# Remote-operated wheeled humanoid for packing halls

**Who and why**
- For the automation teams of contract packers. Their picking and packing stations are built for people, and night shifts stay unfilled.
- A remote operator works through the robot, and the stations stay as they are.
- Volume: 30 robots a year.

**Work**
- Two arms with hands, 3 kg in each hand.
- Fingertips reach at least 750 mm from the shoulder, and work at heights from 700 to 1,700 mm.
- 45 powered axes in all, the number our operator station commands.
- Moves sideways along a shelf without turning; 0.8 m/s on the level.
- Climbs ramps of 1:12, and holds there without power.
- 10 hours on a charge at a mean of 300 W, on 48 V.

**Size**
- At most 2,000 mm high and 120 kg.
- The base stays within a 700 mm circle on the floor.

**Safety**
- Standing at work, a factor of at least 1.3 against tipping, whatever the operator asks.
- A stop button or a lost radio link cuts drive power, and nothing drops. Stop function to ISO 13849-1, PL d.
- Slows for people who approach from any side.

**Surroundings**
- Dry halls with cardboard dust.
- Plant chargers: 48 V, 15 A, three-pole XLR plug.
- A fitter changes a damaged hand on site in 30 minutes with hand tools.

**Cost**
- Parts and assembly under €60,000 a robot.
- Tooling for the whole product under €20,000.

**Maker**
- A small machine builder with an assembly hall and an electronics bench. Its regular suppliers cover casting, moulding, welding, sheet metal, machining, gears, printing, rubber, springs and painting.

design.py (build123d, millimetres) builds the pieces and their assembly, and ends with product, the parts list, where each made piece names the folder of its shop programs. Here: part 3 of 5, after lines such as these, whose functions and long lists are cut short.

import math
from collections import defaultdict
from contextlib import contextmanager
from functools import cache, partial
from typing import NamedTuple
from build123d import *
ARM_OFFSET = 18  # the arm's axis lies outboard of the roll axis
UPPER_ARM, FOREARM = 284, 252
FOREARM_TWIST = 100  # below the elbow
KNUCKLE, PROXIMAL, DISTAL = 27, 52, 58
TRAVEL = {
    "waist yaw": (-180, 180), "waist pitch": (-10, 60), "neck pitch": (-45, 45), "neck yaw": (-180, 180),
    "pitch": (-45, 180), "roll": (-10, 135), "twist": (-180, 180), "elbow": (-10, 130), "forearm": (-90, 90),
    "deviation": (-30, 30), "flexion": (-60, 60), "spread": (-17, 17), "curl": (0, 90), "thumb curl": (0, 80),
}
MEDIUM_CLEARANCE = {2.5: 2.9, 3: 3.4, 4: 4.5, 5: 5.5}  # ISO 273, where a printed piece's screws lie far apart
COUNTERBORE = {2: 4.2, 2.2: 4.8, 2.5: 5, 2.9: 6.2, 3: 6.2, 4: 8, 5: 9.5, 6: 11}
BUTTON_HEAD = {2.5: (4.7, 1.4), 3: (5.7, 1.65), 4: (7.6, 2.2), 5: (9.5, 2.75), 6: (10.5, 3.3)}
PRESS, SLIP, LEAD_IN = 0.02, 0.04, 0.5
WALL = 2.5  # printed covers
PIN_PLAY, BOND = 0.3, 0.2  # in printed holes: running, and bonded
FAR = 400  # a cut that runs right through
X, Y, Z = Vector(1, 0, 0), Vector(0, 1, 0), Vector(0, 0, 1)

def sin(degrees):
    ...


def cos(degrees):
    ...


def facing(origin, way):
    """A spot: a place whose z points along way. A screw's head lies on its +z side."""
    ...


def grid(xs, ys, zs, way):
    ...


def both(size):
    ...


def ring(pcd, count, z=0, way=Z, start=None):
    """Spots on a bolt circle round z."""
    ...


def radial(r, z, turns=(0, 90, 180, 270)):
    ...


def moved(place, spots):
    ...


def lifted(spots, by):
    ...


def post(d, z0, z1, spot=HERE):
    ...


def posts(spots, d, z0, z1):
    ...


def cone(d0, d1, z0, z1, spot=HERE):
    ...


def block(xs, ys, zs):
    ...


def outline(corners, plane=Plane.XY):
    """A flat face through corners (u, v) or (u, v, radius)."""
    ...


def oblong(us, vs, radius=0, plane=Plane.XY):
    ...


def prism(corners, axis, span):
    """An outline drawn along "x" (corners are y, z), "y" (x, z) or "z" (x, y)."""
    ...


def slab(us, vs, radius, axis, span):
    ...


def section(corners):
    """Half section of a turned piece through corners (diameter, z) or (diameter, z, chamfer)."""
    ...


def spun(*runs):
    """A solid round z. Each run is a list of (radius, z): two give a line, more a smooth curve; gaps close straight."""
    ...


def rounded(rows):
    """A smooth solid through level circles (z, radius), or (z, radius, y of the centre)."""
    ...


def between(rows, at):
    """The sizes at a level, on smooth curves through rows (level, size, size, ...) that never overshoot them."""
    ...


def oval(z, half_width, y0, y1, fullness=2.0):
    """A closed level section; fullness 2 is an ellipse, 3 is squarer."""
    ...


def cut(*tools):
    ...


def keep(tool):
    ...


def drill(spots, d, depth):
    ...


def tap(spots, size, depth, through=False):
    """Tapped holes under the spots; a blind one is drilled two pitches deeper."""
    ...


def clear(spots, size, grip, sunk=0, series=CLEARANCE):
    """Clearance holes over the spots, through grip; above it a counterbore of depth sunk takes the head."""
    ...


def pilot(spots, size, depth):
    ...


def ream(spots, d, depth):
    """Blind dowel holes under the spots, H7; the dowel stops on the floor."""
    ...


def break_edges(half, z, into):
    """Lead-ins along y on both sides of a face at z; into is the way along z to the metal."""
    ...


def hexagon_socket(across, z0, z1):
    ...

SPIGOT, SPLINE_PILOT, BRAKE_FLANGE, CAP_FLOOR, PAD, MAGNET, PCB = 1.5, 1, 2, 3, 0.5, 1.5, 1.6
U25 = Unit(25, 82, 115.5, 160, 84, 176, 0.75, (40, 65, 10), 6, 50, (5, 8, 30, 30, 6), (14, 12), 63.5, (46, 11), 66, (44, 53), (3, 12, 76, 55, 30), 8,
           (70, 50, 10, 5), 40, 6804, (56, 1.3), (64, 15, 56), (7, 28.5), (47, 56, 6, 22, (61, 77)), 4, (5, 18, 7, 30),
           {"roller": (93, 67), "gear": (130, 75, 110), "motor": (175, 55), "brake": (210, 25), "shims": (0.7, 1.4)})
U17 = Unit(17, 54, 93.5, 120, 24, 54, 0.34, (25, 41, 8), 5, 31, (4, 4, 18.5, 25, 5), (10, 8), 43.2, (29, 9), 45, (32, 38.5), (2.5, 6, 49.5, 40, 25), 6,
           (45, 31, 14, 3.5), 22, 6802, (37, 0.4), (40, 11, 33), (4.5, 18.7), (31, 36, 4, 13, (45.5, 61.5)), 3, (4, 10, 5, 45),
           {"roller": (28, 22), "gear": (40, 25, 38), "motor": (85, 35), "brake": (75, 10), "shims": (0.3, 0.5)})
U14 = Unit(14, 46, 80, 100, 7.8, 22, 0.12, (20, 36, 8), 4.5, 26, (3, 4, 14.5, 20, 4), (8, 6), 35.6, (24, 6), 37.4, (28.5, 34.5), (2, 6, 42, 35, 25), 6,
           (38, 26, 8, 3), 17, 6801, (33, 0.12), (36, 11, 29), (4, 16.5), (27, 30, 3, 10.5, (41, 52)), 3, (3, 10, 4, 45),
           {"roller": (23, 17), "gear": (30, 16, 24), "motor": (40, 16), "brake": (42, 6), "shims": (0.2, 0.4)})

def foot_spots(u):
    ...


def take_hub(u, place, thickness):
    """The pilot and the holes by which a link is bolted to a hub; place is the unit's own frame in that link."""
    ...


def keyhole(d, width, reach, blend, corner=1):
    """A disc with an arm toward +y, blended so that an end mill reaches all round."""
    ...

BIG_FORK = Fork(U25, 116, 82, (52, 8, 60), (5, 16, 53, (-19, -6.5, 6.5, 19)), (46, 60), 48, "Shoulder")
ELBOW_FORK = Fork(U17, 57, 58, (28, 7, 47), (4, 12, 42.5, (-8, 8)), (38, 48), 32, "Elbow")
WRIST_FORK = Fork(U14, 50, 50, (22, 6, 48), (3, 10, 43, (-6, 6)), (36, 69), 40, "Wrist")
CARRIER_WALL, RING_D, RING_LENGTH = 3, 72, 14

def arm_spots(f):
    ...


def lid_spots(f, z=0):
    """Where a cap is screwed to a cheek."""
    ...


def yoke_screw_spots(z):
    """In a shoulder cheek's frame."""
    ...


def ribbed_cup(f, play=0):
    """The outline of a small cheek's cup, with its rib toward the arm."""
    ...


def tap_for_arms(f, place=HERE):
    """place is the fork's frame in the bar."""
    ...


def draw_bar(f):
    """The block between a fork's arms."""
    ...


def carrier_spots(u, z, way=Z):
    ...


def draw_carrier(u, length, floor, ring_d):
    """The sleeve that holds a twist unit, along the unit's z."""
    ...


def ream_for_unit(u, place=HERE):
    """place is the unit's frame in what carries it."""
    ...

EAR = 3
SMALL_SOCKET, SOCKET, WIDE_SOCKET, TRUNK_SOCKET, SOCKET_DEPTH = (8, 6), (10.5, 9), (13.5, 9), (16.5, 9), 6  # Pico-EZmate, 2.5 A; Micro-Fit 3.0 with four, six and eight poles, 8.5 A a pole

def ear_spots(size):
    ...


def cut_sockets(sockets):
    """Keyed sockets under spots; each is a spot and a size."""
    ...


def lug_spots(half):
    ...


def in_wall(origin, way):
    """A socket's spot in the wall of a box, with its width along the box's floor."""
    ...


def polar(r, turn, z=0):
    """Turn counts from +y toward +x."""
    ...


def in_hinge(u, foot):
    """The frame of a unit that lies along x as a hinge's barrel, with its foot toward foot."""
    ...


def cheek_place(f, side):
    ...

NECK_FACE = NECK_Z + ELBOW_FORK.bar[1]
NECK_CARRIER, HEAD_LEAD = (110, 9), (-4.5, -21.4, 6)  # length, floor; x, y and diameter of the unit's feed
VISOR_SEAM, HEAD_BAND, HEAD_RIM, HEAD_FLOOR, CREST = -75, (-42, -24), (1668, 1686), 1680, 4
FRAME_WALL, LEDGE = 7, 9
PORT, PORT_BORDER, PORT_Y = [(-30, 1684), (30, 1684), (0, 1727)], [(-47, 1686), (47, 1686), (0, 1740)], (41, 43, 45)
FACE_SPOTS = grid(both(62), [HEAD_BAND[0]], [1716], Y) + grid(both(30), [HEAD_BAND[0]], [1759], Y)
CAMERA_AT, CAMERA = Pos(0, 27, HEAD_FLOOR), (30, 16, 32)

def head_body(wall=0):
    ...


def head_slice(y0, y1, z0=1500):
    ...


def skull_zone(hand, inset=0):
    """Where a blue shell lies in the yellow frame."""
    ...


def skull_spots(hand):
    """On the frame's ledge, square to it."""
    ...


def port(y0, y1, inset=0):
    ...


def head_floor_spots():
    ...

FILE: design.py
def make_skull_frame():
    z0, top = HEAD_RIM[0], NECK_FACE + NECK_CARRIER[0]
    room = (head_body(FRAME_WALL) & head_slice(-FAR, FAR, HEAD_FLOOR)).cut(prism(PORT_BORDER[:2] + PORT_BORDER[2:], "y", (PORT_Y[0], FAR)), block(both(40), (PORT_Y[0], FAR), (z0, HEAD_RIM[1] + 1)), *posts(FACE_SPOTS, 18, -1, 6))
    with BuildPart() as frame:
        add(head_body() & head_slice(HEAD_BAND[0], FAR, z0))
        cut(*[skull_zone(hand).cut(head_body(WALL)) for hand in (-1, 1)])
        cut(room)
        cut(*[skull_zone(hand, LEDGE) for hand in (-1, 1)])
        cut(port(PORT_Y[1], FAR), port(PORT_Y[0] - 1, FAR, 2), block(both(20), (48, FAR), (z0 - 1, PORT[0][1] + 1)))
        cut(post(U17.barrel + 2 * CARRIER_WALL + 0.2, z0, top), post(12, z0, HEAD_FLOOR + 1), post(HEAD_LEAD[2], z0, HEAD_FLOOR + 1, Pos(*HEAD_LEAD[:2])))
        clear(head_floor_spots(), 5, HEAD_FLOOR - top, series=MEDIUM_CLEARANCE)
        clear(FACE_SPOTS, 2.9, 6, 40)
        pilot(moved(CAMERA_AT, ear_spots(CAMERA)), 2.9, 8)
        pilot(lifted(skull_spots(-1) + skull_spots(1), 0.5), 2.2, 7)
    return frame.part


@cache
def make_left_skull_shell():
    with BuildPart() as shell:
        add(head_body() & skull_zone(1, 0.2))
        cut(head_body(WALL))
        clear(skull_spots(1), 2.2, 1.4, 4)
    return shell.part


def make_port_window():
    """Drawn flat, with the height along y."""
    with BuildPart() as window:
        add(Rot(-90, 0, 0) * Pos(0, -PORT_Y[2], 0) * port(PORT_Y[1], PORT_Y[2], 0.15))
    return window.part


def make_camera():
    width, depth, height = CAMERA
    with BuildPart() as camera:
        extrude(oblong(both(width / 2), both(depth / 2), 2), height, dir=Z)
        extrude(oblong(both(width / 2 + 10), both(5), 3), EAR, dir=Z)
        add(post(16, 0, depth / 2 + 5, facing((0, 0, 19), Y)))
        clear(ear_spots(CAMERA), 2.9, EAR)
    return camera.part


# ---------------------------------------------------------------- shoulder: in its fork's frame, z runs inward
YOKE_NECK = [(45, 97), (46, 93), (53, 84), (53, 76)]  # radius, z
YOKE_ROWS = [(0, 68, 40, 2.8), (30, 71, 46, 2.9), (56, 72, 50, 3), (66, 69.5, 51.5, 2.8), (73, 62, 52, 2.4), (78, 52.5, 52, 2)]  # z, half width, half height, fullness
YOKE_GRIP = 3
YOKE_SCOOP = (46, 68)  # half width, radius: the upper arm's way
DOME, DOME_PLUG = (79, 19, 2.5), (12, 18, 17)  # diameter, height, rim; the plug over a hub's bore: shank, head, height of its seat


def make_shoulder_bar():
    f = BIG_FORK
    with BuildPart() as bar:
        draw_bar(f)
        take_hub(U25, Pos(0, 0, f.bar[1]), f.bar[1] - f.bar[0])
    return bar.part


def yoke_body(wall):
    levels = (0, 15, 30, 43, 54, 62, 68, 73, 77)
    return Solid.make_loft([oval(z - wall * (0.6 * (z > 65) + (z == 0)), half - wall, wall - high, high - wall, fullness) for z in levels for half, high, fullness in [between(YOKE_ROWS, z)]])


def yoke_spots():
    return moved(cheek_place(BIG_FORK, 1), yoke_screw_spots(BIG_FORK.arm[1]))


def make_shoulder_yoke():
    """The half on +x, which hides the bolts of the fork's arm; the other is the same, turned round."""
    f, hinge = BIG_FORK, facing((0, 0, 0), X)
    scoop = lambda more: post(2 * (YOKE_SCOOP[1] + more), *both(YOKE_SCOOP[0] + more), hinge)
    arm = cheek_place(f, 1) * Solid.extrude(keyhole(f.cheek_d + 1, f.arm[0] + 0.6, f.arm[2] + 0.3, 5.5, 3).translate(Z * f.arm[1]), -Z * FAR)
    with BuildPart() as yoke:
        add([yoke_body(0), Rot(0, 0, 180) * spun([(0, YOKE_NECK[0][1])], *[[p] for p in YOKE_NECK], [(0, YOKE_NECK[-1][1])])])
        keep(block((0, FAR), both(FAR), both(FAR)))
        cut(yoke_body(WALL).cut(block((f.outside - 3, FAR), both(FAR), both(FAR))))
        cut(scoop(0), post(f.cheek_d + 0.6, *both(FAR), hinge))
        cut(arm, post(U25.barrel + 1.2, f.bar[1], FAR), *posts(arm_spots(f), COUNTERBORE[5] + 0.5, 0, f.grip + BUTTON_HEAD[5][1] + 0.3))
        cut(*[post(6.5, 0, 14, Rot(0, 0, a) * Pos(51.5, 0, 81)) for a in range(-75, 90, 30)])  # scallops
        clear(yoke_spots(), 3, YOKE_GRIP, 10, MEDIUM_CLEARANCE)
    return yoke.part


def make_dome_plug():
    shank, head, _ = DOME_PLUG
    with BuildPart() as plug:
        revolve(section([(shank - 2, -4), (shank, -4, 0.4), (shank, 0), (head, 0), (head, 1.6, 0.5), (10, 1.6), (10, 3.5, 0.6), (0, 3.5), (0, 0), (shank - 2, 0)]), Axis.Z)
        cut(hexagon_socket(4, 1.5, 3.5))
    return plug.part


def make_shoulder_dome(plugged=False):
    (d, height, rim), (shank, head, level), spots = DOME, DOME_PLUG, lid_spots(BIG_FORK)
    body = lambda wall: rounded([(-wall, d / 2 - wall)] + [(rim + (height - wall - rim) * sin(a) ** 1.35, (d / 2 - wall) * cos(a)) for a in (8, 24, 40, 56, 70, 80, 87)])
    room = body(2).cut(*posts(spots, 8, -3, height))
    with BuildPart() as lid:
        add(body(0))
        cut(room.cut(post(head + 4, level - 4, height)) if plugged else room)
        if plugged:
            cut(post(shank, 0, height), post(head + 0.4, level, height))
        clear(spots, 2.5, 1.5, height, MEDIUM_CLEARANCE)
    return lid.part


# ---------------------------------------------------------------- upper arm: origin on the roll axis, x outward
ROLL_UNIT_AT = Rot(0, 0, 90) * in_hinge(U25, -Z)
TWIST_FACE = UPPER_ARM - ELBOW_FORK.bar[1]
TWIST_UNIT_AT = Pos(ARM_OFFSET, 0, -TWIST_FACE)
ADAPTER = ((-28, 50), 28, (-U25.foot[0] - 12, -U25.foot[0]))
ARM_CARRIER, ARM_PORT = (TWIST_FACE + ADAPTER[2][0], 6), (12, 144)  # length, floor; cable port and its z
ADAPTER_LEAD = (-19, -14, 10)
ARM_SPLITTER, ARM_SPLITTER_SCREWS = (60, (6, 32), 20), 18
ARM_SPLITTER_AT = Plane((ADAPTER[0][1], 0, sum(ADAPTER[2]) / 2), x_dir=Y, z_dir=X).location
ARM_SOCKETS = {name: (in_wall((x, ARM_SPLITTER[1][0], 12.5), -Y), size) for name, x, size in (("twist", -22.5, SOCKET), ("forearm", -7.5, WIDE_SOCKET), ("in", 7.5, WIDE_SOCKET), ("roll", 22.5, SOCKET))}
ARM_LUG_SPOT, ARM_LUG, LUG_WASHER = facing((-13, -ADAPTER[1], sum(ADAPTER[2]) / 2), -Y), (20, 12), 2  # the lug's diameter and height
DELTOID_HOLES = grid([80], both(19), [-72], X)
ARM_SLOT_SPOTS = moved(Pos(ARM_OFFSET, 0), ring(98, 4, -152, -Z))
BICEPS = [(42, 36.5), (60, 39.5), (86, 45.5), (106, 50), (128, 53), (150, 52), (170, 47), (186, 41.5)]  # down the arm, radius
ARM_END = [(186, 39.5), (221, 36.5)]
DELTOID = [(-156, -8, 60, 14, 20, 10), (-130, -25, 68, 20, 37, 13), (-95, -31, 73, 29, 41, 13), (-62, -33, 77, 33, 42, 12), (-28, -33, 80, 33, 42, 12),
           (-14, -20, 75, 33, 39, 13), (0, 0, 61, 28, 32, 15), (9, 16, 48, 17, 19, 13)]  # z, inner and outer x, half depth at each, corner
DELTOID_HOLLOW, HOLLOW_FLOOR = [(44, -4), (68, -27), (54, -142), (10, -42)], 36  # the V between its rim and the biceps: x, z; y
ARM_SEAM_SCREWS = (86, 120, 156, 174)
SEAM_GROOVE = (7, 3)  # diameter; depth of its axis
ARM_SEAM, SEAM_LINE = 146, (0.8, 0.6)  # a level one, down the arm; width, depth
ARM_POCKET = (5, 212)  # across the seam, above the ring: diameter, down the arm

def make_arm_adapter():
    xs, half, (z0, z1) = ADAPTER
    with BuildPart() as adapter:
        extrude(oblong(xs, both(half), 6, Plane.XY.offset(z0)), z1 - z0, dir=Z)
        clear(moved(ROLL_UNIT_AT, foot_spots(U25)), 6, 5.5, z1 - z0 - 5.5)
        tap(moved(TWIST_UNIT_AT, carrier_spots(U17, ARM_CARRIER[0], -Z)), 5, z1 - z0, through=True)
        drill([Pos(*ADAPTER_LEAD[:2], z1)], ADAPTER_LEAD[2], z1 - z0)
        tap(moved(ARM_SPLITTER_AT, lug_spots(ARM_SPLITTER_SCREWS)), 4, 6.5)
        tap([ARM_LUG_SPOT], 5, 7.5)
    return adapter.part


def make_arm_carrier():
    length, floor = ARM_CARRIER
    with BuildPart() as carrier:
        draw_carrier(U17, length, floor, RING_D)
        ream_for_unit(U17)
        clear(carrier_spots(U17, length, -Z), 5, floor)
        drill(radial(U17.barrel / 2 + CARRIER_WALL, ARM_PORT[1], [0]), ARM_PORT[0], 8)
    return carrier.part


def deltoid(wall):
    corners = lambda x0, x1, a, b, r: [(x, y, r - wall) for x, y in ((x0 + wall, wall - a), (x1 - wall, wall - b), (x1 - wall, b - wall), (x0 + wall, a - wall))]
    levels = (-156, -132, -108, -84, -62, -43, -28, -17, -8, 1, 9)
    muscle = Solid.make_loft([outline(corners(*between(DELTOID, z)), Plane.XY.offset(z - wall * (z > -20))).outer_wire() for z in levels])
    rim = lambda y, more: outline([(x, z, 3) for x, z in DELTOID_HOLLOW], Plane.XZ.offset(-y)).outer_wire().offset_2d(more + wall / 2)
    return muscle.cut(*[Solid.make_loft([rim(side * (HOLLOW_FLOOR - wall), 0.5), rim(side * (HOLLOW_FLOOR + 8), 7)], ruled=True) for side in (-1, 1)])


def upper_arm_body(wall):
    top, ((s0, r0), (s1, r1)) = BICEPS[0][0] + wall, ARM_END
    curve = [(r - wall, -min(max(s, top), s0 - wall)) for s, r in BICEPS]
    biceps = spun([(0, -top)], curve, [(r0 - wall, wall - s0), (r1 - wall, -s1 - wall)], [(0, -s1 - wall)])
    return deltoid(wall).fuse(Pos(ARM_OFFSET, 0) * Rot(0, 0, 50) * biceps)


def arm_seam_spots():
    return [facing((ARM_OFFSET, side * (round(between(BICEPS, s)[0]) - SEAM_GROOVE[1]), -s), X) for side in (-1, 1) for s in ARM_SEAM_SCREWS]


def arm_shell_spots():
    return moved(TWIST_UNIT_AT, radial(U17.barrel / 2 + CARRIER_WALL, U17.side_z, (0, 180)))


@cache
def upper_arm_shell():
    (width, depth), (d, s), axis = SEAM_LINE, ARM_POCKET, Pos(ARM_OFFSET, 0)
    room = upper_arm_body(WALL).cut(*posts(arm_seam_spots(), 10, -28, 28), *posts(arm_shell_spots(), 9, 0, 20)).cut(*posts(ARM_SLOT_SPOTS, 9, -9, 24))
    seam = post(FAR, -ARM_SEAM - width, -ARM_SEAM, axis).cut(post(2 * (between(BICEPS, ARM_SEAM)[0] - depth), -FAR, 0, axis))
    pockets = posts(grid([ARM_OFFSET], both(between(ARM_END, s)[0] + 1.3), [-s], X), d, -14, 14)
    return upper_arm_body(0).cut(room).cut(post(U25.barrel + 2, -20, 140, ROLL_UNIT_AT), block((-29, 29), both(31.5), (-48, -20))).cut(seam, *pockets)


def draw_seam(spots, side):
    """Grooves across a seam lead to its screws, which pass through side 1 into side -1."""
    cut(*posts(spots, SEAM_GROOVE[0], *((2, 40) if side > 0 else (-40, -5))))
    if side > 0:
        clear(spots, 2.2, 2)
    else:
        pilot(spots, 2.2, 5.5)


def make_upper_arm_half(side):
    """1 is the outer half, -1 the inner."""
    shell = upper_arm_shell()
    with BuildPart() as half:
        add(shell & block((ARM_OFFSET, ARM_OFFSET + side * FAR), both(FAR), (-FAR, FAR if side > 0 else -U25.barrel / 2 - 2)))
        draw_seam(arm_seam_spots(), side)
        clear(arm_shell_spots()[side < 0:][:1], 3, 4, 20)
        cut(*posts(ARM_SLOT_SPOTS, 5.4, 0, 36))
        pilot(ARM_SLOT_SPOTS, 2.2, 7.5)
        if side > 0:
            drill(DELTOID_HOLES, 4, 12)
        else:
            add(post(ARM_LUG[0], 0, ARM_LUG[1], ARM_LUG_SPOT))
            clear([ARM_LUG_SPOT], 5, ARM_LUG[1])
            cut(post(ARM_LUG[0] + 0.6, ARM_LUG[1], 40, ARM_LUG_SPOT))
    return half.part


# ---------------------------------------------------------------- elbow and neck fork: in the fork's frame
COLLAR_ROWS = [(10, 40.5, 28), (32, 40, 35), (47, 38.5, 36.5)]  # z, half width, half depth
COLLAR_FRONT = {  # y, z: the face that closes it over the barrel; the elbow's lies back for the forearm
    "Elbow": [(-2, 0), (-2, 26), (-12.5, 34.3), (-17.5, 37.4), (-24, 40.5), (-38, 47.5)],
    "Neck": [(-16, 0), (-16, 13), (-28, 13), (-29, 18, 3), (-21, 28, 6), (-38, 47.5)],
}
COLLAR_EARS = [(-16, 0), (-16, 33), (-38, 47.5)]  # the elbow's, over the arms
COLLAR_BEVEL, COLLAR_ARCH = [(18, 0), (38, 47.5)], (22, 16, 33)  # at the back; the arch in it: half width, spring, crown
COLLAR_LEAD = (12, 6)  # the cable's way round the barrel: half width, height


def collar_spots():
    return grid(both(14.5), [ELBOW_FORK.bar_width / 2], [43], Y)


def make_elbow_bar():
    f = ELBOW_FORK
    with BuildPart() as bar:
        draw_bar(f)
        take_hub(U17, Pos(0, 0, f.bar[1]), f.bar[1] - f.bar[0])
        tap(collar_spots(), 3, 6)
    return bar.part


def make_fork_collar(f):
    hinge, window, (half, spring, crown) = facing((0, 0, 0), X), f.gap / 2 + 0.2, COLLAR_ARCH
    beyond = lambda face, way, span: prism([*face, (60 * way, face[-1][1]), (60 * way, 0)], "x", span)
    arch = Face(Wire([Edge.make_spline([(-half, 0, spring), (0, 0, crown), (half, 0, spring)]), *Wire.make_polygon([(half, 0, spring), (half, 0, 0), (-half, 0, 0), (-half, 0, spring)], close=False).edges()]))
    cup = Solid.extrude(ribbed_cup(f, PIN_PLAY).translate(-Z * PIN_PLAY), Z * FAR)
    with BuildPart() as collar:
        loft([Face(oval(z, a, -b, b, 2.4)) for z, a, b in COLLAR_ROWS])
        cut(beyond(COLLAR_BEVEL, 1, both(FAR)))
        cut(beyond(COLLAR_FRONT[f.name], -1, both(window if f is ELBOW_FORK else FAR)))
        if f is ELBOW_FORK:
            cut(beyond(COLLAR_EARS, -1, both(FAR)))
            cut(*[block((side * window, side * FAR), (COLLAR_EARS[1][0], 0), (0, COLLAR_EARS[1][1])) for side in (-1, 1)])  # open before the ribs
        cut(post(f.unit.barrel + 1.6, *both(window), hinge), *[cheek_place(f, side) * cup for side in (-1, 1)])
        cut(Solid.extrude(arch.translate(Y * 14), Y * 40), post(f.unit.barrel + 2 * COLLAR_LEAD[1], *both(COLLAR_LEAD[0]), hinge) & block(both(FAR), (0, FAR), (0, FAR)))
        cut(block(both(window + f.arm[1]), both(f.bar_width / 2 + 0.05), (f.bar[0] - 0.2, FAR)), prism([(-2, 0), (16, 0), (16, 30), (6, 37), (6, 50), (-2, 50)], "x", both(5)))
        cut(*[block((side * (window - 0.5), side * (window + f.arm[1])), both(f.arm[0] / 2 + 2.05), (0, FAR)) for side in (-1, 1)])
        cut(*posts(arm_spots(f), COUNTERBORE[4], 0, 30))
        clear(collar_spots(), 3, 11, 20)
    return collar.part


# ---------------------------------------------------------------- forearm: origin on the elbow's axis
ELBOW_UNIT_AT = in_hinge(U17, -Z)
SPAR_HALF, SPAR_FRONT, SPAR_WEB, SPAR_FLANGE = 19, -17, (30, 36), (-U17.foot[0] - 8, -U17.foot[0])  # a channel
SPAR_SIDE, SPAR_CORNER, SPAR_WINDOW = (3, 3), 8.5, 20  # thickness and front edge of its sides; the wrist's plug passes through the window
SPAR_BLOCK = (-FOREARM_TWIST, -FOREARM_TWIST + 14)
SPAR_SPOTS = grid(both(5.5), [SPAR_WEB[0]], [sum(SPAR_BLOCK) / 2], Y)
SPAR_DOWELS, SPAR_SIDE_SPOTS = ([facing((side * SPAR_HALF, y, sum(SPAR_BLOCK) / 2), X * side) for side in (-1, 1)] for y in (8, 16))
SPAR_DOWEL = (4, 10, 6)  # diameter, length, depth in the block
SCOOP_SPOTS, SCOOP_GRIP = grid(both(12), [SPAR_FRONT], [SPAR_BLOCK[1] - 3.5], -Y), 14
SPAR_LEAD = (-8, 24.5, 8)
CONVERTER, CONVERTER_SCREWS, CONVERTER_AT = (46, 73, 22), 17, Plane((0, SPAR_WEB[1], -63), x_dir=Z, z_dir=Y).location
CONVERTER_SOCKETS = {name: (Plane((x, y, 0), x_dir=X, z_dir=-Z).location, size) for name, x, y, size in (("in", 0, -30, WIDE_SOCKET), ("wrist", 0, 0, WIDE_SOCKET), ("elbow", 0, 30, SOCKET))}
FOREARM_SIZE, FOREARM_TOP, FOREARM_END, FOREARM_SEAM = (48, 48, 44), 14, -103, 0  # half width, front, back
FOREARM_BOX = (44, 62, -33)  # half width, back, top
FOREARM_COWL, FOREARM_CORNER = 40, 44
FOREARM_SCOOP = [(24, 40.7), (104, 44)]  # the upper arm lies in it: distance from the elbow, radius
SCOOP_FLOOR = [(-11, -20), (-11, -58), (-48, -97)]  # y, z
FOREARM_SLOPE = [(-6, 0), (-6, -29), (-33, -54), (-52, -74)]  # of the side walls
SCOOP_LIP = 6  # the bead round its mouth
FOREARM_SPUR = ((28, -36, -96), (40, -46, -72), 9, 2)  # beside the scoop: root, tip and their diameters
FOREARM_GROOVE = (3, 1)  # along the seam: width, depth
FOREARM_SEAM_SPOTS = grid(both(42.5), [FOREARM_SEAM], [-66, -92], -Y)
FOREARM_UNIT_AT = Pos(0, 0, -FOREARM_TWIST) * Rot(180, 0, 0)


def make_forearm_spar():
    (y0, y1), (z0, z1), (side, front) = SPAR_WEB, SPAR_FLANGE, SPAR_SIDE
    with BuildPart() as spar:
        extrude(oblong(both(SPAR_HALF + side), (SPAR_FRONT, y1), 2, Plane.XY.offset(z1)), z1 - SPAR_BLOCK[0], dir=-Z)
        cut(block(both(FAR), (-FAR, front), (-FAR, z0)))
        cut(slab(both(SPAR_HALF + SLIP / 2), (-FAR, y0), SPAR_CORNER, "z", (-FAR, z0)))
        clear(moved(ELBOW_UNIT_AT, foot_spots(U17)), 4, z1 - z0)
        drill([Pos(*SPAR_LEAD[:2], z1)], SPAR_LEAD[2], z1 - z0)
        drill([CONVERTER_AT], SPAR_WINDOW, y1 - y0)
        clear(SPAR_SPOTS, 5, y1 - y0)
        clear(SPAR_SIDE_SPOTS, 4, side)
        cut(*posts(SPAR_DOWELS, SPAR_DOWEL[0], 0, side))
        tap(moved(CONVERTER_AT, lug_spots(CONVERTER_SCREWS)), 4, y1 - y0, through=True)
    return spar.part


def make_hand_converter():
    """Its screws lie in wells, and its sockets in its underside."""
    width, depth, height = CONVERTER
    with BuildPart() as case:
        extrude(oblong(both(width / 2), both(depth / 2), 4), height, dir=Z)
        cut_sockets(CONVERTER_SOCKETS.values())
        clear(lug_spots(CONVERTER_SCREWS), 4, EAR, height)
    return case.part


def make_forearm_block():
    z0, z1 = SPAR_BLOCK
    plan = [(-SPAR_HALF, SPAR_FRONT, 1), (SPAR_HALF, SPAR_FRONT, 1), (SPAR_HALF, SPAR_WEB[0], SPAR_CORNER + 0.5), (-SPAR_HALF, SPAR_WEB[0], SPAR_CORNER + 0.5)]
    with BuildPart() as piece:
        extrude(outline(plan, Plane.XY.offset(z0)), z1 - z0, dir=Z)
        break_edges(SPAR_HALF, z1, -1)
        take_hub(U14, FOREARM_UNIT_AT, z1 - z0)
        tap(SPAR_SPOTS, 5, 12)
        tap(SPAR_SIDE_SPOTS, 4, 8.5)
        ream(SPAR_DOWELS, SPAR_DOWEL[0], SPAR_DOWEL[2])
        tap(SCOOP_SPOTS, 3, 7)
    return piece.part


def forearm_scoop(more=0):
    bend, ((t0, r0), (t1, r1)) = 180 - TRAVEL["elbow"][1], FOREARM_SCOOP
    funnel = cone(2 * (r0 + more), 2 * (r1 + more), t0, t1 + 12, Plane((0, 0, 0), x_dir=(0, -cos(bend), sin(bend)), z_dir=(0, -sin(bend), -cos(bend))).location)
    floor = [(y + more, z - more / 2) for y, z in SCOOP_FLOOR]
    return funnel & prism([*floor, (-70, -116 - more / 2), (-FAR, 0)], "x", both(FAR))


def scoop_lip():
    """It runs from under one cheek down the side wall, round the scoop's mouth and up again."""
    way = [(41, -8, -32), (40, -20, -43), (37.5, -31.5, -56), (31, -38.5, -72), (19, -45, -88), (8, -47.5, -95)]
    path = Edge.make_spline([*way, (0, -48, -96.5), *((-x, y, z) for x, y, z in way[::-1])])
    return Solid.sweep(Face(Wire.make_circle(SCOOP_LIP / 2, Plane(path @ 0, z_dir=path % 0))), path)


def forearm_body(wall):
    half, front, back = (size - wall for size in FOREARM_SIZE)
    end, hinge, corner = FOREARM_END - wall, facing((0, 0, 0), X), FOREARM_CORNER - wall
    trunk = prism([(-half, -front, corner), (half, -front, corner), (half, back, 14 - wall), (-half, back, 14 - wall)], "z", (end, -FOREARM_TOP - wall))
    box = slab(both(FOREARM_BOX[0] - wall), (FOREARM_END + 2 + wall, FOREARM_BOX[2] - wall), 5 - wall, "y", (20, FOREARM_BOX[1] - wall))
    cowl = post(2 * (FOREARM_COWL - wall), *both(27.5 - wall), hinge) & block(both(FAR), (13, FAR), (-30, 9 + wall))
    slope = prism([*((y + wall, z - wall / 2) for y, z in FOREARM_SLOPE), (-60, 0)], "x", both(FAR))
    body = trunk.fuse(box, cowl).cut(slope.cut(block(both(33), both(FAR), (-FAR, -50))))
    return (body if wall else body.fuse(scoop_lip())).cut(forearm_scoop(wall))


@cache
def forearm_shell():
    hinge = facing((0, 0, 0), X)
    room = forearm_body(WALL).cut(*posts(FOREARM_SEAM_SPOTS, 10, -12, 8), *posts(SCOOP_SPOTS, 9, 0, 40))
    cheeks = [post(ELBOW_FORK.cheek_d + 2.5, side * 27.5, side * 70, hinge) for side in (-1, 1)]
    root, tip, thick, thin = FOREARM_SPUR
    spur = cone(thick, thin, 0, math.dist(root, tip), facing(root, Vector(tip) - Vector(root)))
    (width, depth), half = FOREARM_GROOVE, FOREARM_SIZE[0]
    grooves = [block((side * (half - depth), side * FAR), both(width / 2), both(FAR)) for side in (-1, 1)]
    return forearm_body(0).fuse(spur).cut(room).cut(*cheeks, *grooves, post(U17.barrel + 13, *both(25), hinge), post(U17.barrel + 2, *both(30), hinge), block(both(25), (-30, SPAR_WEB[1] + 0.5), (-46, -10)))


def make_forearm_half(side):
    """-1 is the front shell, 1 the rear one with its box."""
    shell = forearm_shell()
    with BuildPart() as half:
        add(shell & block(both(FAR), (FOREARM_SEAM, side * FAR), both(FAR)))
        if side > 0:
            pilot(FOREARM_SEAM_SPOTS, 2.9, 10)
        else:
            clear(FOREARM_SEAM_SPOTS, 2.9, 5, 60)
            clear(SCOOP_SPOTS, 3, SCOOP_GRIP, 30)
    return half.part


# ---------------------------------------------------------------- cuff and wrist: origin at the wrist's centre
CUFF_UNIT_AT = Pos(0, 0, FOREARM - FOREARM_TWIST) * Rot(180, 0, 0)
CUFF_CARRIER, CUFF_LEAD = (93, 5), (-17.5, 4.6, 5)  # length, floor; x, y and diameter of the unit's feed
CUFF_UNIT_TURN = Rot(0, 0, 90)  # in its carrier, so that its feed passes beside the wrist's fork
CUFF_FLOOR = FOREARM - FOREARM_TWIST - CUFF_CARRIER[0]
CUFF_TOP, CUFF_NECK = 148, (47, 131)  # radius, z
CUFF_ROWS = [(30, 45.5, 1.5), (48, 48.5, 2), (70, 50.5, 2), (100, 51, 2), (120, 50, 1.5), (134, 45.5, 0)]  # z, radius, y of the centre
CUFF_SEAM_SCREWS = (108, 88, 68)
CUFF_BOSS = [(66, 22, 49), (71, 28, 56), (80, 30, 58.5), (96, 30, 59), (112, 29, 57.5), (122, 25, 52), (129, 16, 44)]  # in front: z, half width, height from the axis
CUFF_LOBE = (15, [(40, 35.5), (70, 40), (100, 40.5), (118, 38), (126, 31)])  # on each side: x of its axis; z, radius
CUFF_PAD = (26, 80, 34, 50, 2.5)  # the U under the boss: half width, top, tip, height from the axis, bevel
CUFF_TAB = (6.5, 53, 46)  # on that U: half width, height from the axis, tip
SADDLE_X, SADDLE_LEG, SADDLE_TOP = (-9, 21), (23.5, 28.5), (U14.foot[0], U14.foot[0] + 5)
WRIST_ARM, WRIST_ARM_HALF, WRIST_BRIDGE = (28.7, 34.3), 8, (10, 15, 14)
LEVER, ROD_Y = 18, -31.5  # the actuator's rod
ACTUATOR_D, ACTUATOR_Z, ACTUATOR_PIVOT, ACTUATOR_EYE = 18, (60, 118), 127, 13  # both eyes lie on the rod's axis
ACTUATOR_MOTOR = (31, -22, 14)  # x, y, diameter
CUFF_FLANGE = (76, 10)  # it bears the actuator on one flat and the wrist's splitter on the other
SHOULDER_SCREW = (8, 6, 5, 5, 12, 3)  # shoulder and its length, thread and its length, head and its height
WRIST_BUSH = (8, 10, 5)
WRIST_UNIT_AT = in_hinge(U14, Z)
PIVOT_SPOTS = [facing((0, side * SADDLE_LEG[1], 0), Y * side) for side in (-1, 1)]
ROD_SPOT, EAR_SPOT = grid([LEVER], [-SADDLE_LEG[1]], (0, ACTUATOR_PIVOT), -Y)
WRIST_SPLITTER, WRIST_SPLITTER_SCREWS = (44, (19, 59), 15), 14
WRIST_SPLITTER_AT = Plane((0, SADDLE_LEG[1], ACTUATOR_PIVOT), x_dir=X, z_dir=Y).location
WRIST_SOCKETS = {
    **{name: (in_wall((x, WRIST_SPLITTER[1][1], 7.5), Y), size) for name, x, size in (("in", -13.5, WIDE_SOCKET), ("flexion", 13.5, SMALL_SOCKET))},
    **{name: (in_wall((side * WRIST_SPLITTER[0] / 2, y, 7.5), X * side), size) for name, side, y, size in (("hand", -1, 29, SOCKET), ("twist", -1, 45, SMALL_SOCKET), ("actuator", 1, 29, SMALL_SOCKET))},
}
FORK_LEAD = 10  # the hole in the wrist's fork


def make_cuff_carrier():
    (length, floor), (d, thickness), from_cuff = CUFF_CARRIER, CUFF_FLANGE, CUFF_UNIT_AT.inverse()
    flange = (ACTUATOR_PIVOT - thickness / 2, ACTUATOR_PIVOT + thickness / 2)
    with BuildPart() as carrier:
        draw_carrier(U14, length, floor, 0)
        add(from_cuff * post(d, *flange).cut(post(U14.barrel + CARRIER_WALL, *flange)))
        keep(block(both(FAR), both(SADDLE_LEG[1]), (0, length)))
        ream_for_unit(U14, CUFF_UNIT_TURN)
        clear(carrier_spots(U14, length, -Z), 4, floor)
        tap([from_cuff * EAR_SPOT], SHOULDER_SCREW[2], 6.5)
        tap(moved(from_cuff * WRIST_SPLITTER_AT, lug_spots(WRIST_SPLITTER_SCREWS)), 4, 6.5)
        drill([Pos(*CUFF_LEAD[:2], length)], CUFF_LEAD[2], floor)
    return carrier.part


def make_wrist_fork():
    (inner, outer), (bridge, half, depth) = WRIST_ARM, WRIST_BRIDGE
    with BuildPart() as fork:
        add(prism([(-WRIST_ARM_HALF, CUFF_FLOOR), (WRIST_ARM_HALF, CUFF_FLOOR), (WRIST_ARM_HALF, -WRIST_ARM_HALF, WRIST_ARM_HALF - 0.1), (-WRIST_ARM_HALF, -WRIST_ARM_HALF, WRIST_ARM_HALF - 0.1)], "y", both(outer)))
        cut(block(both(FAR), both(inner), (-10, CUFF_FLOOR - bridge)))
        side = [(WRIST_ARM_HALF, -outer), (half, -depth), (half, depth), (WRIST_ARM_HALF, outer)]
        add(prism(side + [(-x, -y) for x, y in side], "z", (CUFF_FLOOR - bridge, CUFF_FLOOR)))
        tap(moved(CUFF_UNIT_AT, carrier_spots(U14, CUFF_CARRIER[0], -Z)), 4, bridge, through=True)
        drill([Pos(0, 0, CUFF_FLOOR)], FORK_LEAD, bridge)
        cut(*posts(PIVOT_SPOTS, WRIST_BUSH[1], 0, 7))
    return fork.part


def make_wrist_saddle():
    (x0, x1), (inner, outer), (z0, z1) = SADDLE_X, SADDLE_LEG, SADDLE_TOP
    with BuildPart() as saddle:
        add(prism([(x0, -7, 6), (LEVER + 5, -7, 5), (LEVER + 5, z1, 2), (x0, z1, 2)], "y", both(outer)))
        cut(block(both(FAR), both(inner), (-10, z0)))
        cut(slab((LEVER - 1.5, 30), both(4), 3, "z", (z0, z1)))  # for the lead
        clear(moved(WRIST_UNIT_AT, foot_spots(U14)), 3, 2.5, 2.5)
        tap(PIVOT_SPOTS + [ROD_SPOT], SHOULDER_SCREW[2], outer - inner, through=True)
    return saddle.part


def make_shoulder_screw():
    d, length, thread, thread_length, head, height = SHOULDER_SCREW
    with BuildPart() as screw:
        revolve(section([(0, -thread_length), (thread, -thread_length, 0.3), (thread, 0), (d - PRESS, 0), (d - PRESS, length), (head, length), (head, length + height, 0.4), (0, length + height)]), Axis.Z)
        cut(hexagon_socket(4, length, length + height))
    return screw.part


def make_actuator_case():
    """Ball screw, with its motor and brake beside it."""
    (z0, z1), (x, y, motor), axis = ACTUATOR_Z, ACTUATOR_MOTOR, Pos(LEVER, ROD_Y)
    with BuildPart() as case:
        add([post(ACTUATOR_D, z0, z1, axis), post(motor, z0 + 6, z1, Pos(x, y)), post(10, z1 - 12, z1, Pos((LEVER + x) / 2, (ROD_Y + y) / 2))])
        add([post(ACTUATOR_EYE, 0.2, 5.8, EAR_SPOT), block((LEVER - 5, LEVER + 5), (ROD_Y - 2.8, ROD_Y + 2.8), (z1, ACTUATOR_PIVOT))])
        cut(post(6.05, z0, z0 + 32, axis), post(SHOULDER_SCREW[0] + SLIP, -1, 7, EAR_SPOT))
    return case.part


def make_actuator_rod():
    with BuildPart() as rod:
        add([post(6, 12, ACTUATOR_Z[0] + 20, Pos(LEVER, ROD_Y)), post(5, 3, 13, Pos(LEVER, ROD_Y)), post(ACTUATOR_EYE, 0.2, 5.8, ROD_SPOT)])
        cut(post(SHOULDER_SCREW[0] + SLIP, -1, 7, ROD_SPOT))
    return rod.part


def cuff_body(wall):
    neck, foot = CUFF_NECK
    return rounded([(z - wall * (z < 35), r - wall, y) for z, r, y in CUFF_ROWS]).fuse(Rot(0, 0, 130) * post(2 * (neck - wall), foot - 6, CUFF_TOP - wall))


def cuff_lobes():
    """They carry the seam."""
    offset, rows = CUFF_LOBE
    return [Rot(0, 0, turn) * Pos(offset, 0) * Rot(0, 0, 40) * rounded(rows) for turn in (0, 180)]


def cuff_front():
    """The round boss, the bevelled U under it, and the tab on the U."""
    (half, top, tip, face, bevel), (tab, high, foot) = CUFF_PAD, CUFF_TAB

    def rim(y, more):
        bow = Edge.make_ellipse(top - tip + more, half + more, Plane((0, -y, top), x_dir=-Z, z_dir=Y), start_angle=-90, end_angle=90)
        return Wire([bow, Edge.make_line(bow @ 1, bow @ 0)])

    boss = Solid.make_loft([oval(z, width, -height, -17, 2.5) for z, width, height in CUFF_BOSS])
    pad = Solid.make_loft([rim(face - 18, bevel), rim(face - bevel, bevel), rim(face, 0)], ruled=True)
    return boss, pad, prism([(-tab - 1, top - 6), (-tab, foot, tab - 0.2), (tab, foot, tab - 0.2), (tab + 1, top - 6)], "y", (-high, 2 - face))


def cuff_seam_spots():
    return [facing((side * (round(CUFF_LOBE[0] + between(CUFF_LOBE[1], z)[0]) - SEAM_GROOVE[1]), 0, z), Y) for side in (-1, 1) for z in CUFF_SEAM_SCREWS]


def cuff_spots():
    """The front one, then the rear one."""
    return moved(CUFF_UNIT_AT, radial(U14.barrel / 2 + CARRIER_WALL, U14.side_z, (90, 270)))


CUFF_NOTCHES, CUFF_STEP = (-36, -12, 12, 36), (46, 54, 40)  # turns; radius, height and half angle of the step below them
CUFF_HOLES = radial(CUFF_NECK[0], 138, range(30, 360, 60)) + [facing((0, -CUFF_TAB[1], 57), -Y)]


def make_cuff_half(side):
    """-1 is the front half with its boss, 1 the rear one with its notches."""
    r, high, turn = CUFF_STEP
    notch = lambda more: [Rot(0, 0, a) * block(both(3.5 + more), (r + 0.2 - more, 70), (20, high + 10 + more)) for a in CUFF_NOTCHES]
    step = lambda more: prism([(0, -2 * more), tuple(polar(90, turn + 1))[:2], tuple(polar(90, -turn - 1))[:2]], "z", (19, high + more)).cut(post(2 * (r - more), 0, FAR))
    room = cuff_body(WALL).cut(*posts(cuff_seam_spots(), 11, -28, 28), *posts(cuff_spots(), 9, 0, 40), *(notch(2) if side > 0 else ()))
    with BuildPart() as half:
        add([cuff_body(0), *cuff_lobes()])
        keep(block(both(FAR), (0, side * FAR), both(FAR)))
        for feature in cuff_front() if side < 0 else ():
            add(feature)
        cut(room.cut(step(2)) if side > 0 else room)
        if side > 0:
            cut(*notch(0))
            cut(step(0))
        drill(CUFF_HOLES, 3.5, 7)
        cut(post(U14.barrel + 2 * CARRIER_WALL + 0.4, 140, 160), *[prism([(hand * 22, 20), (hand * 60, 20), (hand * 60, 47), (hand * 34, 43)], "y", both(FAR)) for hand in (-1, 1)])
        draw_seam(cuff_seam_spots(), side)
        clear(cuff_spots()[side > 0:][:1], 3, 22, 20)
    return half.part


# ---------------------------------------------------------------- hand, drawn as the right one: origin at the wrist's centre, palm toward +y, thumb toward +x
HAND_FORK_AT = Rot(180, 0, 0)
PALM_Y, PALM_PLATE, PALM_PAD = 20, 4, 5
DIGIT_Y = 8
FINGERS = {"outer finger": (-39, -145), "middle finger": (0, -155), "index finger": (39, -165)}  # x and z of the spread axes
THUMB_LEAN = 24
PALM_SPOTS = grid(both(14), [PALM_Y], [-48, -61], Y)
BRACKET_SPOTS = [facing((x, PALM_Y, -85), Y) for x in (40, 51)]
PALM_LEAD, PALM_LEAD_D = (0, -75), 9  # where the leads of the fingers go under the pad
THUMB_LEAD = (-16, -74)
PALM_RIDGE = [(-57, -104), (57, -124)]

# A digit: origin on its spread axis, pointing to -z
DIGIT_HALF, DIGIT_TOP, DIGIT_DEPTH, MOTOR_WALL = 17, 75, 12, 4.5
HOUSING_BACK, HOUSING_WALL = -56, 1.6
MOTOR_Z, MOTOR_D, MOTOR_LENGTH, MOTOR_EARS, MOTOR_PINS, SHAFT_D, SHAFT_FLAT = (0, 28, 56), 20, 33, 9.2, 6, 4, 3.5
HOUSING_SPOTS = [facing((x, -DIGIT_DEPTH, z), -Y) for x, z in ((-11.5, 38.5), (11.5, 17.5))]
DIGIT_SPOTS = [facing((x, DIGIT_DEPTH, z), Y) for x, z in ((0, 70), (11.5, 15))]
DIGIT_LEAD = (-9.5, 68, 4.5)
CAPSTAN_R, PULLEY_R, TENDON = 3.5, 4.5, 1
CAPSTAN_Y = (-3.8, -7, 1)  # the knuckle's capstan, and the fingertip's two, whose cords pass either side of it
DIGIT_BOARD, DIGIT_BOARD_AT = ((-9, 71), 14, PCB), Plane((0, -DIGIT_DEPTH - MOTOR_LENGTH - 0.5, 0), x_dir=Z, z_dir=-Y).location
CAPSTAN_FLANGE, CAPSTAN_WIDTH, CAPSTAN_RIM, CORD_HOLE, SHAFT_TIP = 11.2, 6, 1.5, 1.3, 3
MOTOR_BUSH, TIP_BUSH = (SHAFT_D, 8, 3), (SHAFT_TIP, 6, 4)  # they take the cords' pull off the gear motors; bonded with the shaft in them
IDLER = (10.6, 5.2, 0.6)  # flanges, width, rim
PULLEY_PLATE, PULLEY_WIDTH, PULLEY_TAIL, BOLLARD = (11.5, 1.5), 2.2, 7, (4, 15)  # diameter, thickness; of the drum; width; diameter, distance from the pin
PULLEYS = {"Proximal": (2.8, 0, 1), "Distal": (0.1, 12, -1)}  # x of the drums' ends, lean of the tails to the back, and the side of the opening cord
ADJUSTER, ADJUSTER_SLANT, ADJUSTER_OUT = (4, 5, 3.3), 45, {"Proximal": 8, "Distal": 4.5}  # thread, length, pilot hole; its distance from the bollard
CLUTCH, CLUTCH_TAIL, CLUTCH_SLIP = (5, 7, 14), (1.2, 14), 1  # hub, clip, length; thickness, reach; N m, under the gear motor's peak
KNUCKLE_FLANK, SPREAD_STOP = [(8.5, 8), (12.5, -14)], 20  # x and z; a finger that is knocked aside slips so far and lies on the base; it finds its zero again between these stops
PIN_D, IDLER_BORE, TIP_CORD = 3, 3.1, 1.1  # the last: x of the fingertip's cords
LINK_FACE, ROOT_HALF, ROOT_BACK = (7, 3), {"Proximal": 7.9, "Distal": 5.2}, 7.2


def motor_place(z):
    """The gear motor's own z points along its shaft."""
    return Plane((0, -DIGIT_DEPTH, z), x_dir=X, z_dir=Y).location


MOTOR_SPOTS = [facing((d, -d, 0), -Z) for d in both(MOTOR_EARS)]


def finger_place(x, z):
    return Pos(x, DIGIT_Y, z)


def make_wrist_block():
    f = WRIST_FORK
    with BuildPart() as piece:
        extrude(oblong(both(f.bar_half), both(f.bar_width / 2), 3, Plane.XY.offset(-f.bar[1])), f.bar[1] - f.bar[0], dir=Z)
        cut(slab(both(15), (-14, 6), 5.5, "z", both(FAR)))
        break_edges(f.bar_half, -f.bar[0], -1)
        tap_for_arms(f, HAND_FORK_AT)
        tap(PALM_SPOTS, 4, 9)
    return piece.part


def palm_edge(tongue):
    """Its outline in x and z; a lobe ends at each finger."""
    (x0, z0), (x1, z1), (x2, z2) = FINGERS.values()
    top = [(57, -79, 9), (25, -79, 3), (25, -42, 3), (-25, -42, 3), (-25, -69.5, 3), (-57, -69.5, 4)] if tongue else [(57, -79, 9), (20, -69.5, 30), (-57, -69.5, 4)]
    return [*top, (-57, z0 - 13, 14), (x0 + 15, z0 - 13, 12), (x0 + 19.5, z0 + 1, 1), (x1 - 15, z1 - 13, 12), (x1 + 15, z1 - 13, 12), (x1 + 19.5, z1 + 1, 1), (x2 - 15, z2 - 13, 12), (57, z2 - 13, 14)]


def lead_holes(hand):
    """In x and z: one over each finger's way to its board."""
    return [(hand * x + DIGIT_LEAD[0], z + DIGIT_LEAD[1] - 8) for x, z in FINGERS.values()]


def make_palm_plate(hand):
    """Drawn flat, with the hand's z along y; hand is 1 for the right one."""
    flat = lambda spots: [Pos(hand * s.position.X, s.position.Z) for s in spots]
    with BuildPart() as plate:
        extrude(outline([(hand * x, z, r) for x, z, r in palm_edge(True)]), PALM_PLATE, dir=Z)
        clear(flat(PALM_SPOTS), 4, PALM_PLATE)
        drill([Pos(*at, PALM_PLATE) for at in (PALM_LEAD, *lead_holes(hand))], PALM_LEAD_D, PALM_PLATE)
        clear(flat(handed_digit_spots(hand) + BRACKET_SPOTS), 2.9, PALM_PLATE)
    return plate.part


def handed_digit_spots(hand):
    """The digits are not mirrored, so in a right hand's terms their screws change sides."""
    return [finger_place(*at) * facing((hand * s.position.X, s.position.Y, s.position.Z), Y) for at in FINGERS.values() for s in DIGIT_SPOTS]


def make_palm_pad(hand):
    y0 = PALM_Y + PALM_PLATE
    y1 = y0 + PALM_PAD
    flip = lambda spots: [facing((hand * s.position.X, y0, s.position.Z), Y) for s in spots]
    ridge = [outline([(y1 - 1, z + 27), (y1 + high, z + 3, 9), (y1 + high, z - 6, 7), (y1 - 1, z - 19)], Plane.YZ.offset(hand * x)).outer_wire()
             for (x, z), high in (((PALM_RIDGE[0][0] + 1, PALM_RIDGE[0][1]), 8), ((-42, -107), 16), ((42, -121), 16), ((PALM_RIDGE[1][0] - 1, PALM_RIDGE[1][1]), 8))]
    with BuildPart() as pad:
        add(prism([(hand * x, z, r) for x, z, r in palm_edge(False)], "y", (y0, y1)))
        chamfer(pad.faces().sort_by(Axis.Y)[-1].edges(), 0.9)
        add(Solid.make_loft(ridge, ruled=True))
        for x, z in lead_holes(hand):
            run = Vector(x - PALM_LEAD[0], 0, z - PALM_LEAD[1])
            cut(Plane((PALM_LEAD[0], y0, PALM_LEAD[1]), x_dir=run, z_dir=Y).location * slab((-2, run.length + 2), both(2), 1.9, "z", (0, 3)))
        clear(flip(handed_digit_spots(hand) + BRACKET_SPOTS), 2.9, 2.5, 30)
    return pad.part


def thumb_place(hand):
    return Pos(hand * 58, 11, -55) * Rot(0, hand * THUMB_LEAN, 0) * Rot(0, 0, 180) * Rot(-90, 0, 0)


def make_thumb_bracket(hand):
    floor, at = FINGERS["index finger"][1] + DIGIT_TOP + 0.5, thumb_place(hand)
    spots = moved(at, DIGIT_SPOTS)
    with BuildPart() as bracket:
        add(prism([(hand * x, z, r) for x, z, r in [(22, floor, 1), (57, floor, 2), (69, -70, 0), (40, -52, 0), (27, -61, 2), (27, -71, 0), (22, -71, 0)]], "y", (-62, PALM_Y)))
        cut(at * block(both(40), (-40, DIGIT_DEPTH), (-40, 100)))
        cut(at * block(both(12.5), (0, DIGIT_DEPTH + 11), (22, 62)), post(8, 0, 46, facing((0, *THUMB_LEAD), X * hand)))
        clear(spots, 2.9, 6.5, 40)
        pilot([facing((hand * s.position.X, PALM_Y, s.position.Z), Y) for s in BRACKET_SPOTS], 2.9, 11)
    return bracket.part


def digit_plan(half, top, y0, y1, corner=3):
    """Round about the spread axis, square at the root."""
    return prism([(-half, -half, half - 0.01), (half, -half, half - 0.01), (half, top, corner), (-half, top, corner)], "y", (y0, y1))

def make_digit_base():
    inner = DIGIT_DEPTH - MOTOR_WALL
    room = block(both(DIGIT_HALF - 2.5), (-inner, DIGIT_DEPTH), (9, DIGIT_TOP - 2.5)).cut(*posts(DIGIT_SPOTS, 9, -FAR, 1))
    room = room.cut(*[block(both(DIGIT_HALF), (inner, DIGIT_DEPTH), (z - 5.5, z + 5.5)) for z in MOTOR_Z[1:]])  # the bridges that bear the capstans' shafts
    stop = [Vector(x, z).rotate(Axis.Z, SPREAD_STOP) for x, z in KNUCKLE_FLANK]
    mouth = [(DIGIT_HALF - 2.5, 10), (DIGIT_HALF - 2.5, 5), *(tuple(stop[0] + (stop[1] - stop[0]) * share)[:2] for share in (0.6, 1.5))]
    with BuildPart() as base:
        add(digit_plan(DIGIT_HALF - 0.5, DIGIT_TOP, -DIGIT_DEPTH, DIGIT_DEPTH))
        cut(room, prism(mouth + [(-x, z) for x, z in mouth[::-1]], "y", both(inner)))
        cut(*[post(MOTOR_BUSH[1] + BOND, -1, MOTOR_WALL + 0.1, motor_place(z)) for z in MOTOR_Z])
        cut(*[post(TIP_BUSH[1] + BOND, 0, FAR, motor_place(z)) for z in MOTOR_Z])
        pilot([motor_place(z) * spot for z in MOTOR_Z for spot in MOTOR_SPOTS] + HOUSING_SPOTS, 2.2, MOTOR_WALL + 0.5)
        pilot(DIGIT_SPOTS, 2.9, 11)
        x, z, d = DIGIT_LEAD
        cut(post(d, -DIGIT_DEPTH, 0, facing((x, 0, z), Y)))
    return base.part


def make_digit_housing():
    room = digit_plan(DIGIT_HALF + 0.5 - HOUSING_WALL, DIGIT_TOP - HOUSING_WALL, HOUSING_BACK + HOUSING_WALL + 1, 0, 1.5).cut(*posts(HOUSING_SPOTS, 6.8, 0, 60))
    with BuildPart() as housing:
        add(digit_plan(DIGIT_HALF + 0.5, DIGIT_TOP, HOUSING_BACK, -DIGIT_DEPTH, 4))
        fillet(housing.faces().sort_by(Axis.Y)[0].edges(), 3.5)
        cut(room)
        clear(HOUSING_SPOTS, 2.2, 2, 60)
    return housing.part


def make_digit_board():
    (x0, x1), half, thickness = DIGIT_BOARD
    with BuildPart() as board:
        extrude(oblong((x0, x1), both(half), 7), thickness, dir=Z)
        for spot in HOUSING_SPOTS:
            x, y, _ = (DIGIT_BOARD_AT.inverse() * spot).position
            cut(slab((x - 4, x + 4), (y - math.copysign(4, y), math.copysign(30, y)), 3.9, "z", both(FAR)))
        drill(grid(MOTOR_Z, both(MOTOR_PINS), [thickness], Z), 1, thickness)
    return board.part


def make_finger_motor():
    nose, length = MOTOR_BUSH[1], MOTOR_WALL - MOTOR_BUSH[2]
    with BuildPart() as motor:
        revolve(section([(0, -MOTOR_LENGTH), (MOTOR_D, -MOTOR_LENGTH), (MOTOR_D, 0), (nose, 0), (nose, length), (SHAFT_D + SLIP, length), (SHAFT_D + SLIP, -8), (0, -8)]), Axis.Z)
        add(Rot(0, 0, -45) * slab(both(MOTOR_EARS * math.sqrt(2) + 2.5), both(2.5), 2.49, "z", (-2, 0)).cut(post(MOTOR_D - 2, -3, 1)))
        add(posts(grid(both(MOTOR_PINS), [0], [-MOTOR_LENGTH], -Z), 0.9, -1, 2.5))
        clear(MOTOR_SPOTS, 2.2, 2)
    return motor.part


def d_shape(play, z0, z1):
    """The gear motor's shaft with its flat, or a hole for it."""
    return post(SHAFT_D + play, z0, z1).cut(block(both(5), (SHAFT_FLAT - SHAFT_D / 2 + play / 2, 5), (z0, z1)))


def make_finger_shaft():
    with BuildPart() as shaft:
        add([post(SHAFT_D, -7.9, MOTOR_WALL), d_shape(0, MOTOR_WALL, 2 * DIGIT_DEPTH - MOTOR_WALL - 0.3), post(SHAFT_TIP, 0, 2 * DIGIT_DEPTH - 0.5)])
    return shaft.part


def make_capstan():
    drum, flange, width, rim = 2 * CAPSTAN_R, CAPSTAN_FLANGE, CAPSTAN_WIDTH, CAPSTAN_RIM
    with BuildPart() as capstan:
        revolve(section([(0, 0), (flange, 0), (flange, rim), (drum, rim), (drum, width - rim), (flange, width - rim), (flange, width), (0, width)]), Axis.Z)
        cut(d_shape(SLIP, 0, width))
        drill(ring(drum + CORD_HOLE + 0.2, 2, width, start=0), CORD_HOLE, rim)  # the cords are knotted over them, on the free face
    return capstan.part


def make_idler():
    """The fingertip's cords run round it on the knuckle's pin."""
    flange, width, rim = IDLER
    with BuildPart() as idler:
        revolve(section([(0, 0), (flange, 0), (flange, rim), (2 * PULLEY_R, rim), (2 * PULLEY_R, width - rim), (flange, width - rim), (flange, width), (0, width)]), Axis.Z)
        Hole(IDLER_BORE / 2, FAR)
    return idler.part


def make_cord_adjuster():
    """The cord's end is knotted over it; backing it out tightens the loop."""
    size, length, _ = ADJUSTER
    with BuildPart() as screw:
        revolve(section([(CORD_HOLE, 0, 0.4), (size, 0, 0.5), (size, length, 0.3), (CORD_HOLE, length)]), Axis.Z)
        cut(block(both(size), both(0.35), (length - 1, length)))
    return screw.part


ACROSS = facing((0, 0, 0), X)


def make_tendon_pulley():
    """A closing cord makes one turn round its drum and ends in a spliced eye on its bollard; an opening cord passes the bollard to the adjuster."""
    (d, plate), (bollard, reach) = PULLEY_PLATE, BOLLARD
    with BuildPart() as pulley:
        extrude(keyhole(d, PULLEY_TAIL, reach + PULLEY_TAIL / 2, 3.5, 3), plate, dir=Z)
        add([post(2 * PULLEY_R, plate, plate + PULLEY_WIDTH), post(bollard, plate, plate + PULLEY_WIDTH, Pos(0, reach))])
        Hole(IDLER_BORE / 2, FAR)
    return pulley.part


def pulley_place(word, side):
    """Its plate lies outward, and its tail in the link."""
    inner, lean, _ = PULLEYS[word]
    return Rot(-lean, 0, 0) * Plane((side * (inner + PULLEY_WIDTH + PULLEY_PLATE[1]), 0, 0), x_dir=Y * side, z_dir=X * -side).location


def cheek_inside(word):
    return PULLEYS[word][0] + PULLEY_WIDTH + PULLEY_PLATE[1] + BOND / 2


def adjuster_place(word):
    """The opening cord runs straight into it from the bollard, so that it bends on metal only."""
    (inner, lean, side), (bollard, reach) = PULLEYS[word], BOLLARD
    way, past = Vector(0, -sin(ADJUSTER_SLANT), -cos(ADJUSTER_SLANT)), Vector(0, cos(ADJUSTER_SLANT), -sin(ADJUSTER_SLANT))
    return facing(Vector(side * (inner + PULLEY_WIDTH / 2), -reach * sin(lean), -reach * cos(lean)) + past * (bollard + TENDON) / 2 + way * ADJUSTER_OUT[word], way)


def draw_link_root(word):
    """The fork that takes both pulleys, the sockets of their tails, and the adjuster's seat in the link's back."""
    half, spot, socket, r = cheek_inside(word), adjuster_place(word), PULLEY_TAIL / 2 + BOND / 2, PULLEY_PLATE[0] / 2 + 0.25
    cut(block(both(half), (-r, FAR), (-r, FAR)), block(both(half), both(FAR), (0, FAR)))
    tail = prism([(-socket - 2, 0), (socket + 2, 0), (socket, r + 1.5), (socket, BOLLARD[1] + socket), (-socket, BOLLARD[1] + socket), (-socket, r + 1.5)], "z", (-BOND / 2, PULLEY_PLATE[1] + PULLEY_WIDTH + BOND / 2))
    for side in (-1, 1):
        cut(pulley_place(word, side) * tail)
    cut(post(ADJUSTER[2], 0, 20, spot), post(ADJUSTER[0] + BOND, ADJUSTER[1], 20, spot), post(CORD_HOLE + BOND, -ADJUSTER_OUT[word], 0, spot))
    cut(post(PIN_D + PIN_PLAY, *both(half + 2), ACROSS))


def make_clutch_hub():
    hub, _, length = CLUTCH
    with BuildPart() as sleeve:
        add(post(hub, *both(length / 2)))
        cut(d_shape(SLIP, *both(length)))
    return sleeve.part


def clutch_outline(play, half):
    """The clip and its tail, which points to +y."""
    thickness, reach = (size + play for size in CLUTCH_TAIL)
    return post(CLUTCH[1] + play, -half, half).fuse(block(both(thickness / 2), (0, reach), both(half)))


def make_clutch_clip():
    hub, outside, length = CLUTCH
    with BuildPart() as clip:
        add(clutch_outline(0, length / 2))
        Hole(hub / 2, FAR)
        cut(block((CLUTCH_TAIL[0] / 2, CLUTCH_TAIL[0] / 2 + 0.4), (0, outside), both(length)))
    return clip.part


CLUTCH_AT = motor_place(0) * Pos(0, 0, DIGIT_DEPTH)


def make_knuckle():
    """Its cords pass the spread axis on the slip clutch's clip."""
    (top, z0), (wide, z1) = KNUCKLE_FLANK
    half, hinge, fork = DIGIT_DEPTH - MOTOR_WALL - 0.3, Pos(0, 0, -KNUCKLE) * ACROSS, ROOT_HALF["Proximal"] + PIN_PLAY
    with BuildPart() as knuckle:
        add(prism([(-top, z0, 7.9), (top, z0, 7.9), (wide, z1), (wide, -KNUCKLE), (-wide, -KNUCKLE), (-wide, z1)], "y", both(half)))
        add(post(18, *both(wide), hinge))
        cut(post(19, *both(fork), hinge), block(both(fork), both(FAR), (-FAR, 9.5 - KNUCKLE)))
        flared = [(1.2, 10), (2.4, 2), (2.4, -8), (1.2, 8 - KNUCKLE), (6.5, 8 - KNUCKLE), (4.8, 0), (7, 10)]
        cut(*[prism([(side * x, z) for x, z in flared], "y", both(5.9)) for side in (-1, 1)])  # for the tendons
        cut(CLUTCH_AT * clutch_outline(BOND, DIGIT_DEPTH), post(PIN_D + BOND, *both(wide + 1), hinge))
    return knuckle.part


def link_section(z, half, back, face):
    return outline([(-half, -back, min(half, back) - 1.5), (half, -back, min(half, back) - 1.5), (half, face, 0.8), (-half, face, 0.8)], Plane.XY.offset(z))


def make_proximal_link():
    hinge, root, fork, r = Pos(0, 0, -PROXIMAL) * ACROSS, ROOT_HALF["Proximal"], ROOT_HALF["Distal"] + PIN_PLAY, PULLEY_R + TENDON / 2
    with BuildPart() as link:
        loft([link_section(-10.5, 12.5, 10.5, LINK_FACE[0]), link_section(8.5 - PROXIMAL, 11, 9.5, LINK_FACE[0])], ruled=True)
        add([post(16.6, *both(root), ACROSS), block(both(root), (-ROOT_BACK, 6.9), (-11, 0)), post(16, *both(9.5), hinge), block(both(9.5), (-5, 5.5), (-PROXIMAL, 10 - PROXIMAL))])
        cut(block(both(fork), both(FAR), (-FAR, 8.5 - PROXIMAL)), post(PIN_D + BOND, *both(12), hinge))
        cut(*[post(2 * TENDON, -PROXIMAL, 0, Pos(side * TIP_CORD, side * r)) for side in (-1, 1)])  # for the fingertip's cords
        draw_link_root("Proximal")
    return link.part


def make_distal_link():
    root = ROOT_HALF["Distal"]
    with BuildPart() as link:
        loft([link_section(z, half, back, LINK_FACE[1]) for z, half, back in ((-8.8, 10.5, 9.5), (-30, 10.2, 9), (9 - DISTAL, 9.5, 8), (3 - DISTAL, 8, 6), (-DISTAL, 5, 3.5))], ruled=True)
        add([post(12.4, *both(root), ACROSS), block(both(root), (-ROOT_BACK, 5.5), (-9, 0))])
        draw_link_root("Distal")
    return link.part


PADS = {"Proximal pad": (PROXIMAL - 22, 11, 5, LINK_FACE[0], -11.5), "Distal pad": (DISTAL - 13, 9.8, 7, LINK_FACE[1], -12.5)}  # length, half width, height, y of the link's face, z where it starts


def make_finger_pad(length, half, height):
    """It lies on z = 0 and runs toward +y."""
    layers = ((0, 0), (0.45 * height, 0.3), (0.8 * height, 1.8), (height, 4.2))
    with BuildPart() as pad:
        loft([oblong(both(half - less), (less, length - less), 7 - less, Plane.XY.offset(z)) for z, less in layers], ruled=True)
    return pad.part

# ---------------------------------------------------------------- bill of materials
BLUE, YELLOW, GREY, BRIGHT = "#1656b4 paint", "#e3c22b paint", "#a7afb6 paint", "aluminium"
ALLOY, NYLON, SHAFT_STEEL = "aluminium 6061-T6", "PA12", "alloy steel 42CrMo4"
PIECES, MAKERS = {}, {}
SCREW_NAMES = {"ISO4762": "Cap screw M", "ISO7380": "Button screw M", "ISO10642": "Countersunk screw M", "TAPPING": "Tapping screw "}
CAP, BUTTON, SUNK, TAPPING = SCREW_NAMES


def made(name, maker, material=NYLON, finish=BLUE):
    PIECES[name], MAKERS[name] = {"folder": name.lower().replace(" ", "_"), "material": material, "finish": finish}, maker


def bought(name, maker, sold_as, **entries):
    PIECES[name], MAKERS[name] = {"bought": sold_as, **entries}, maker
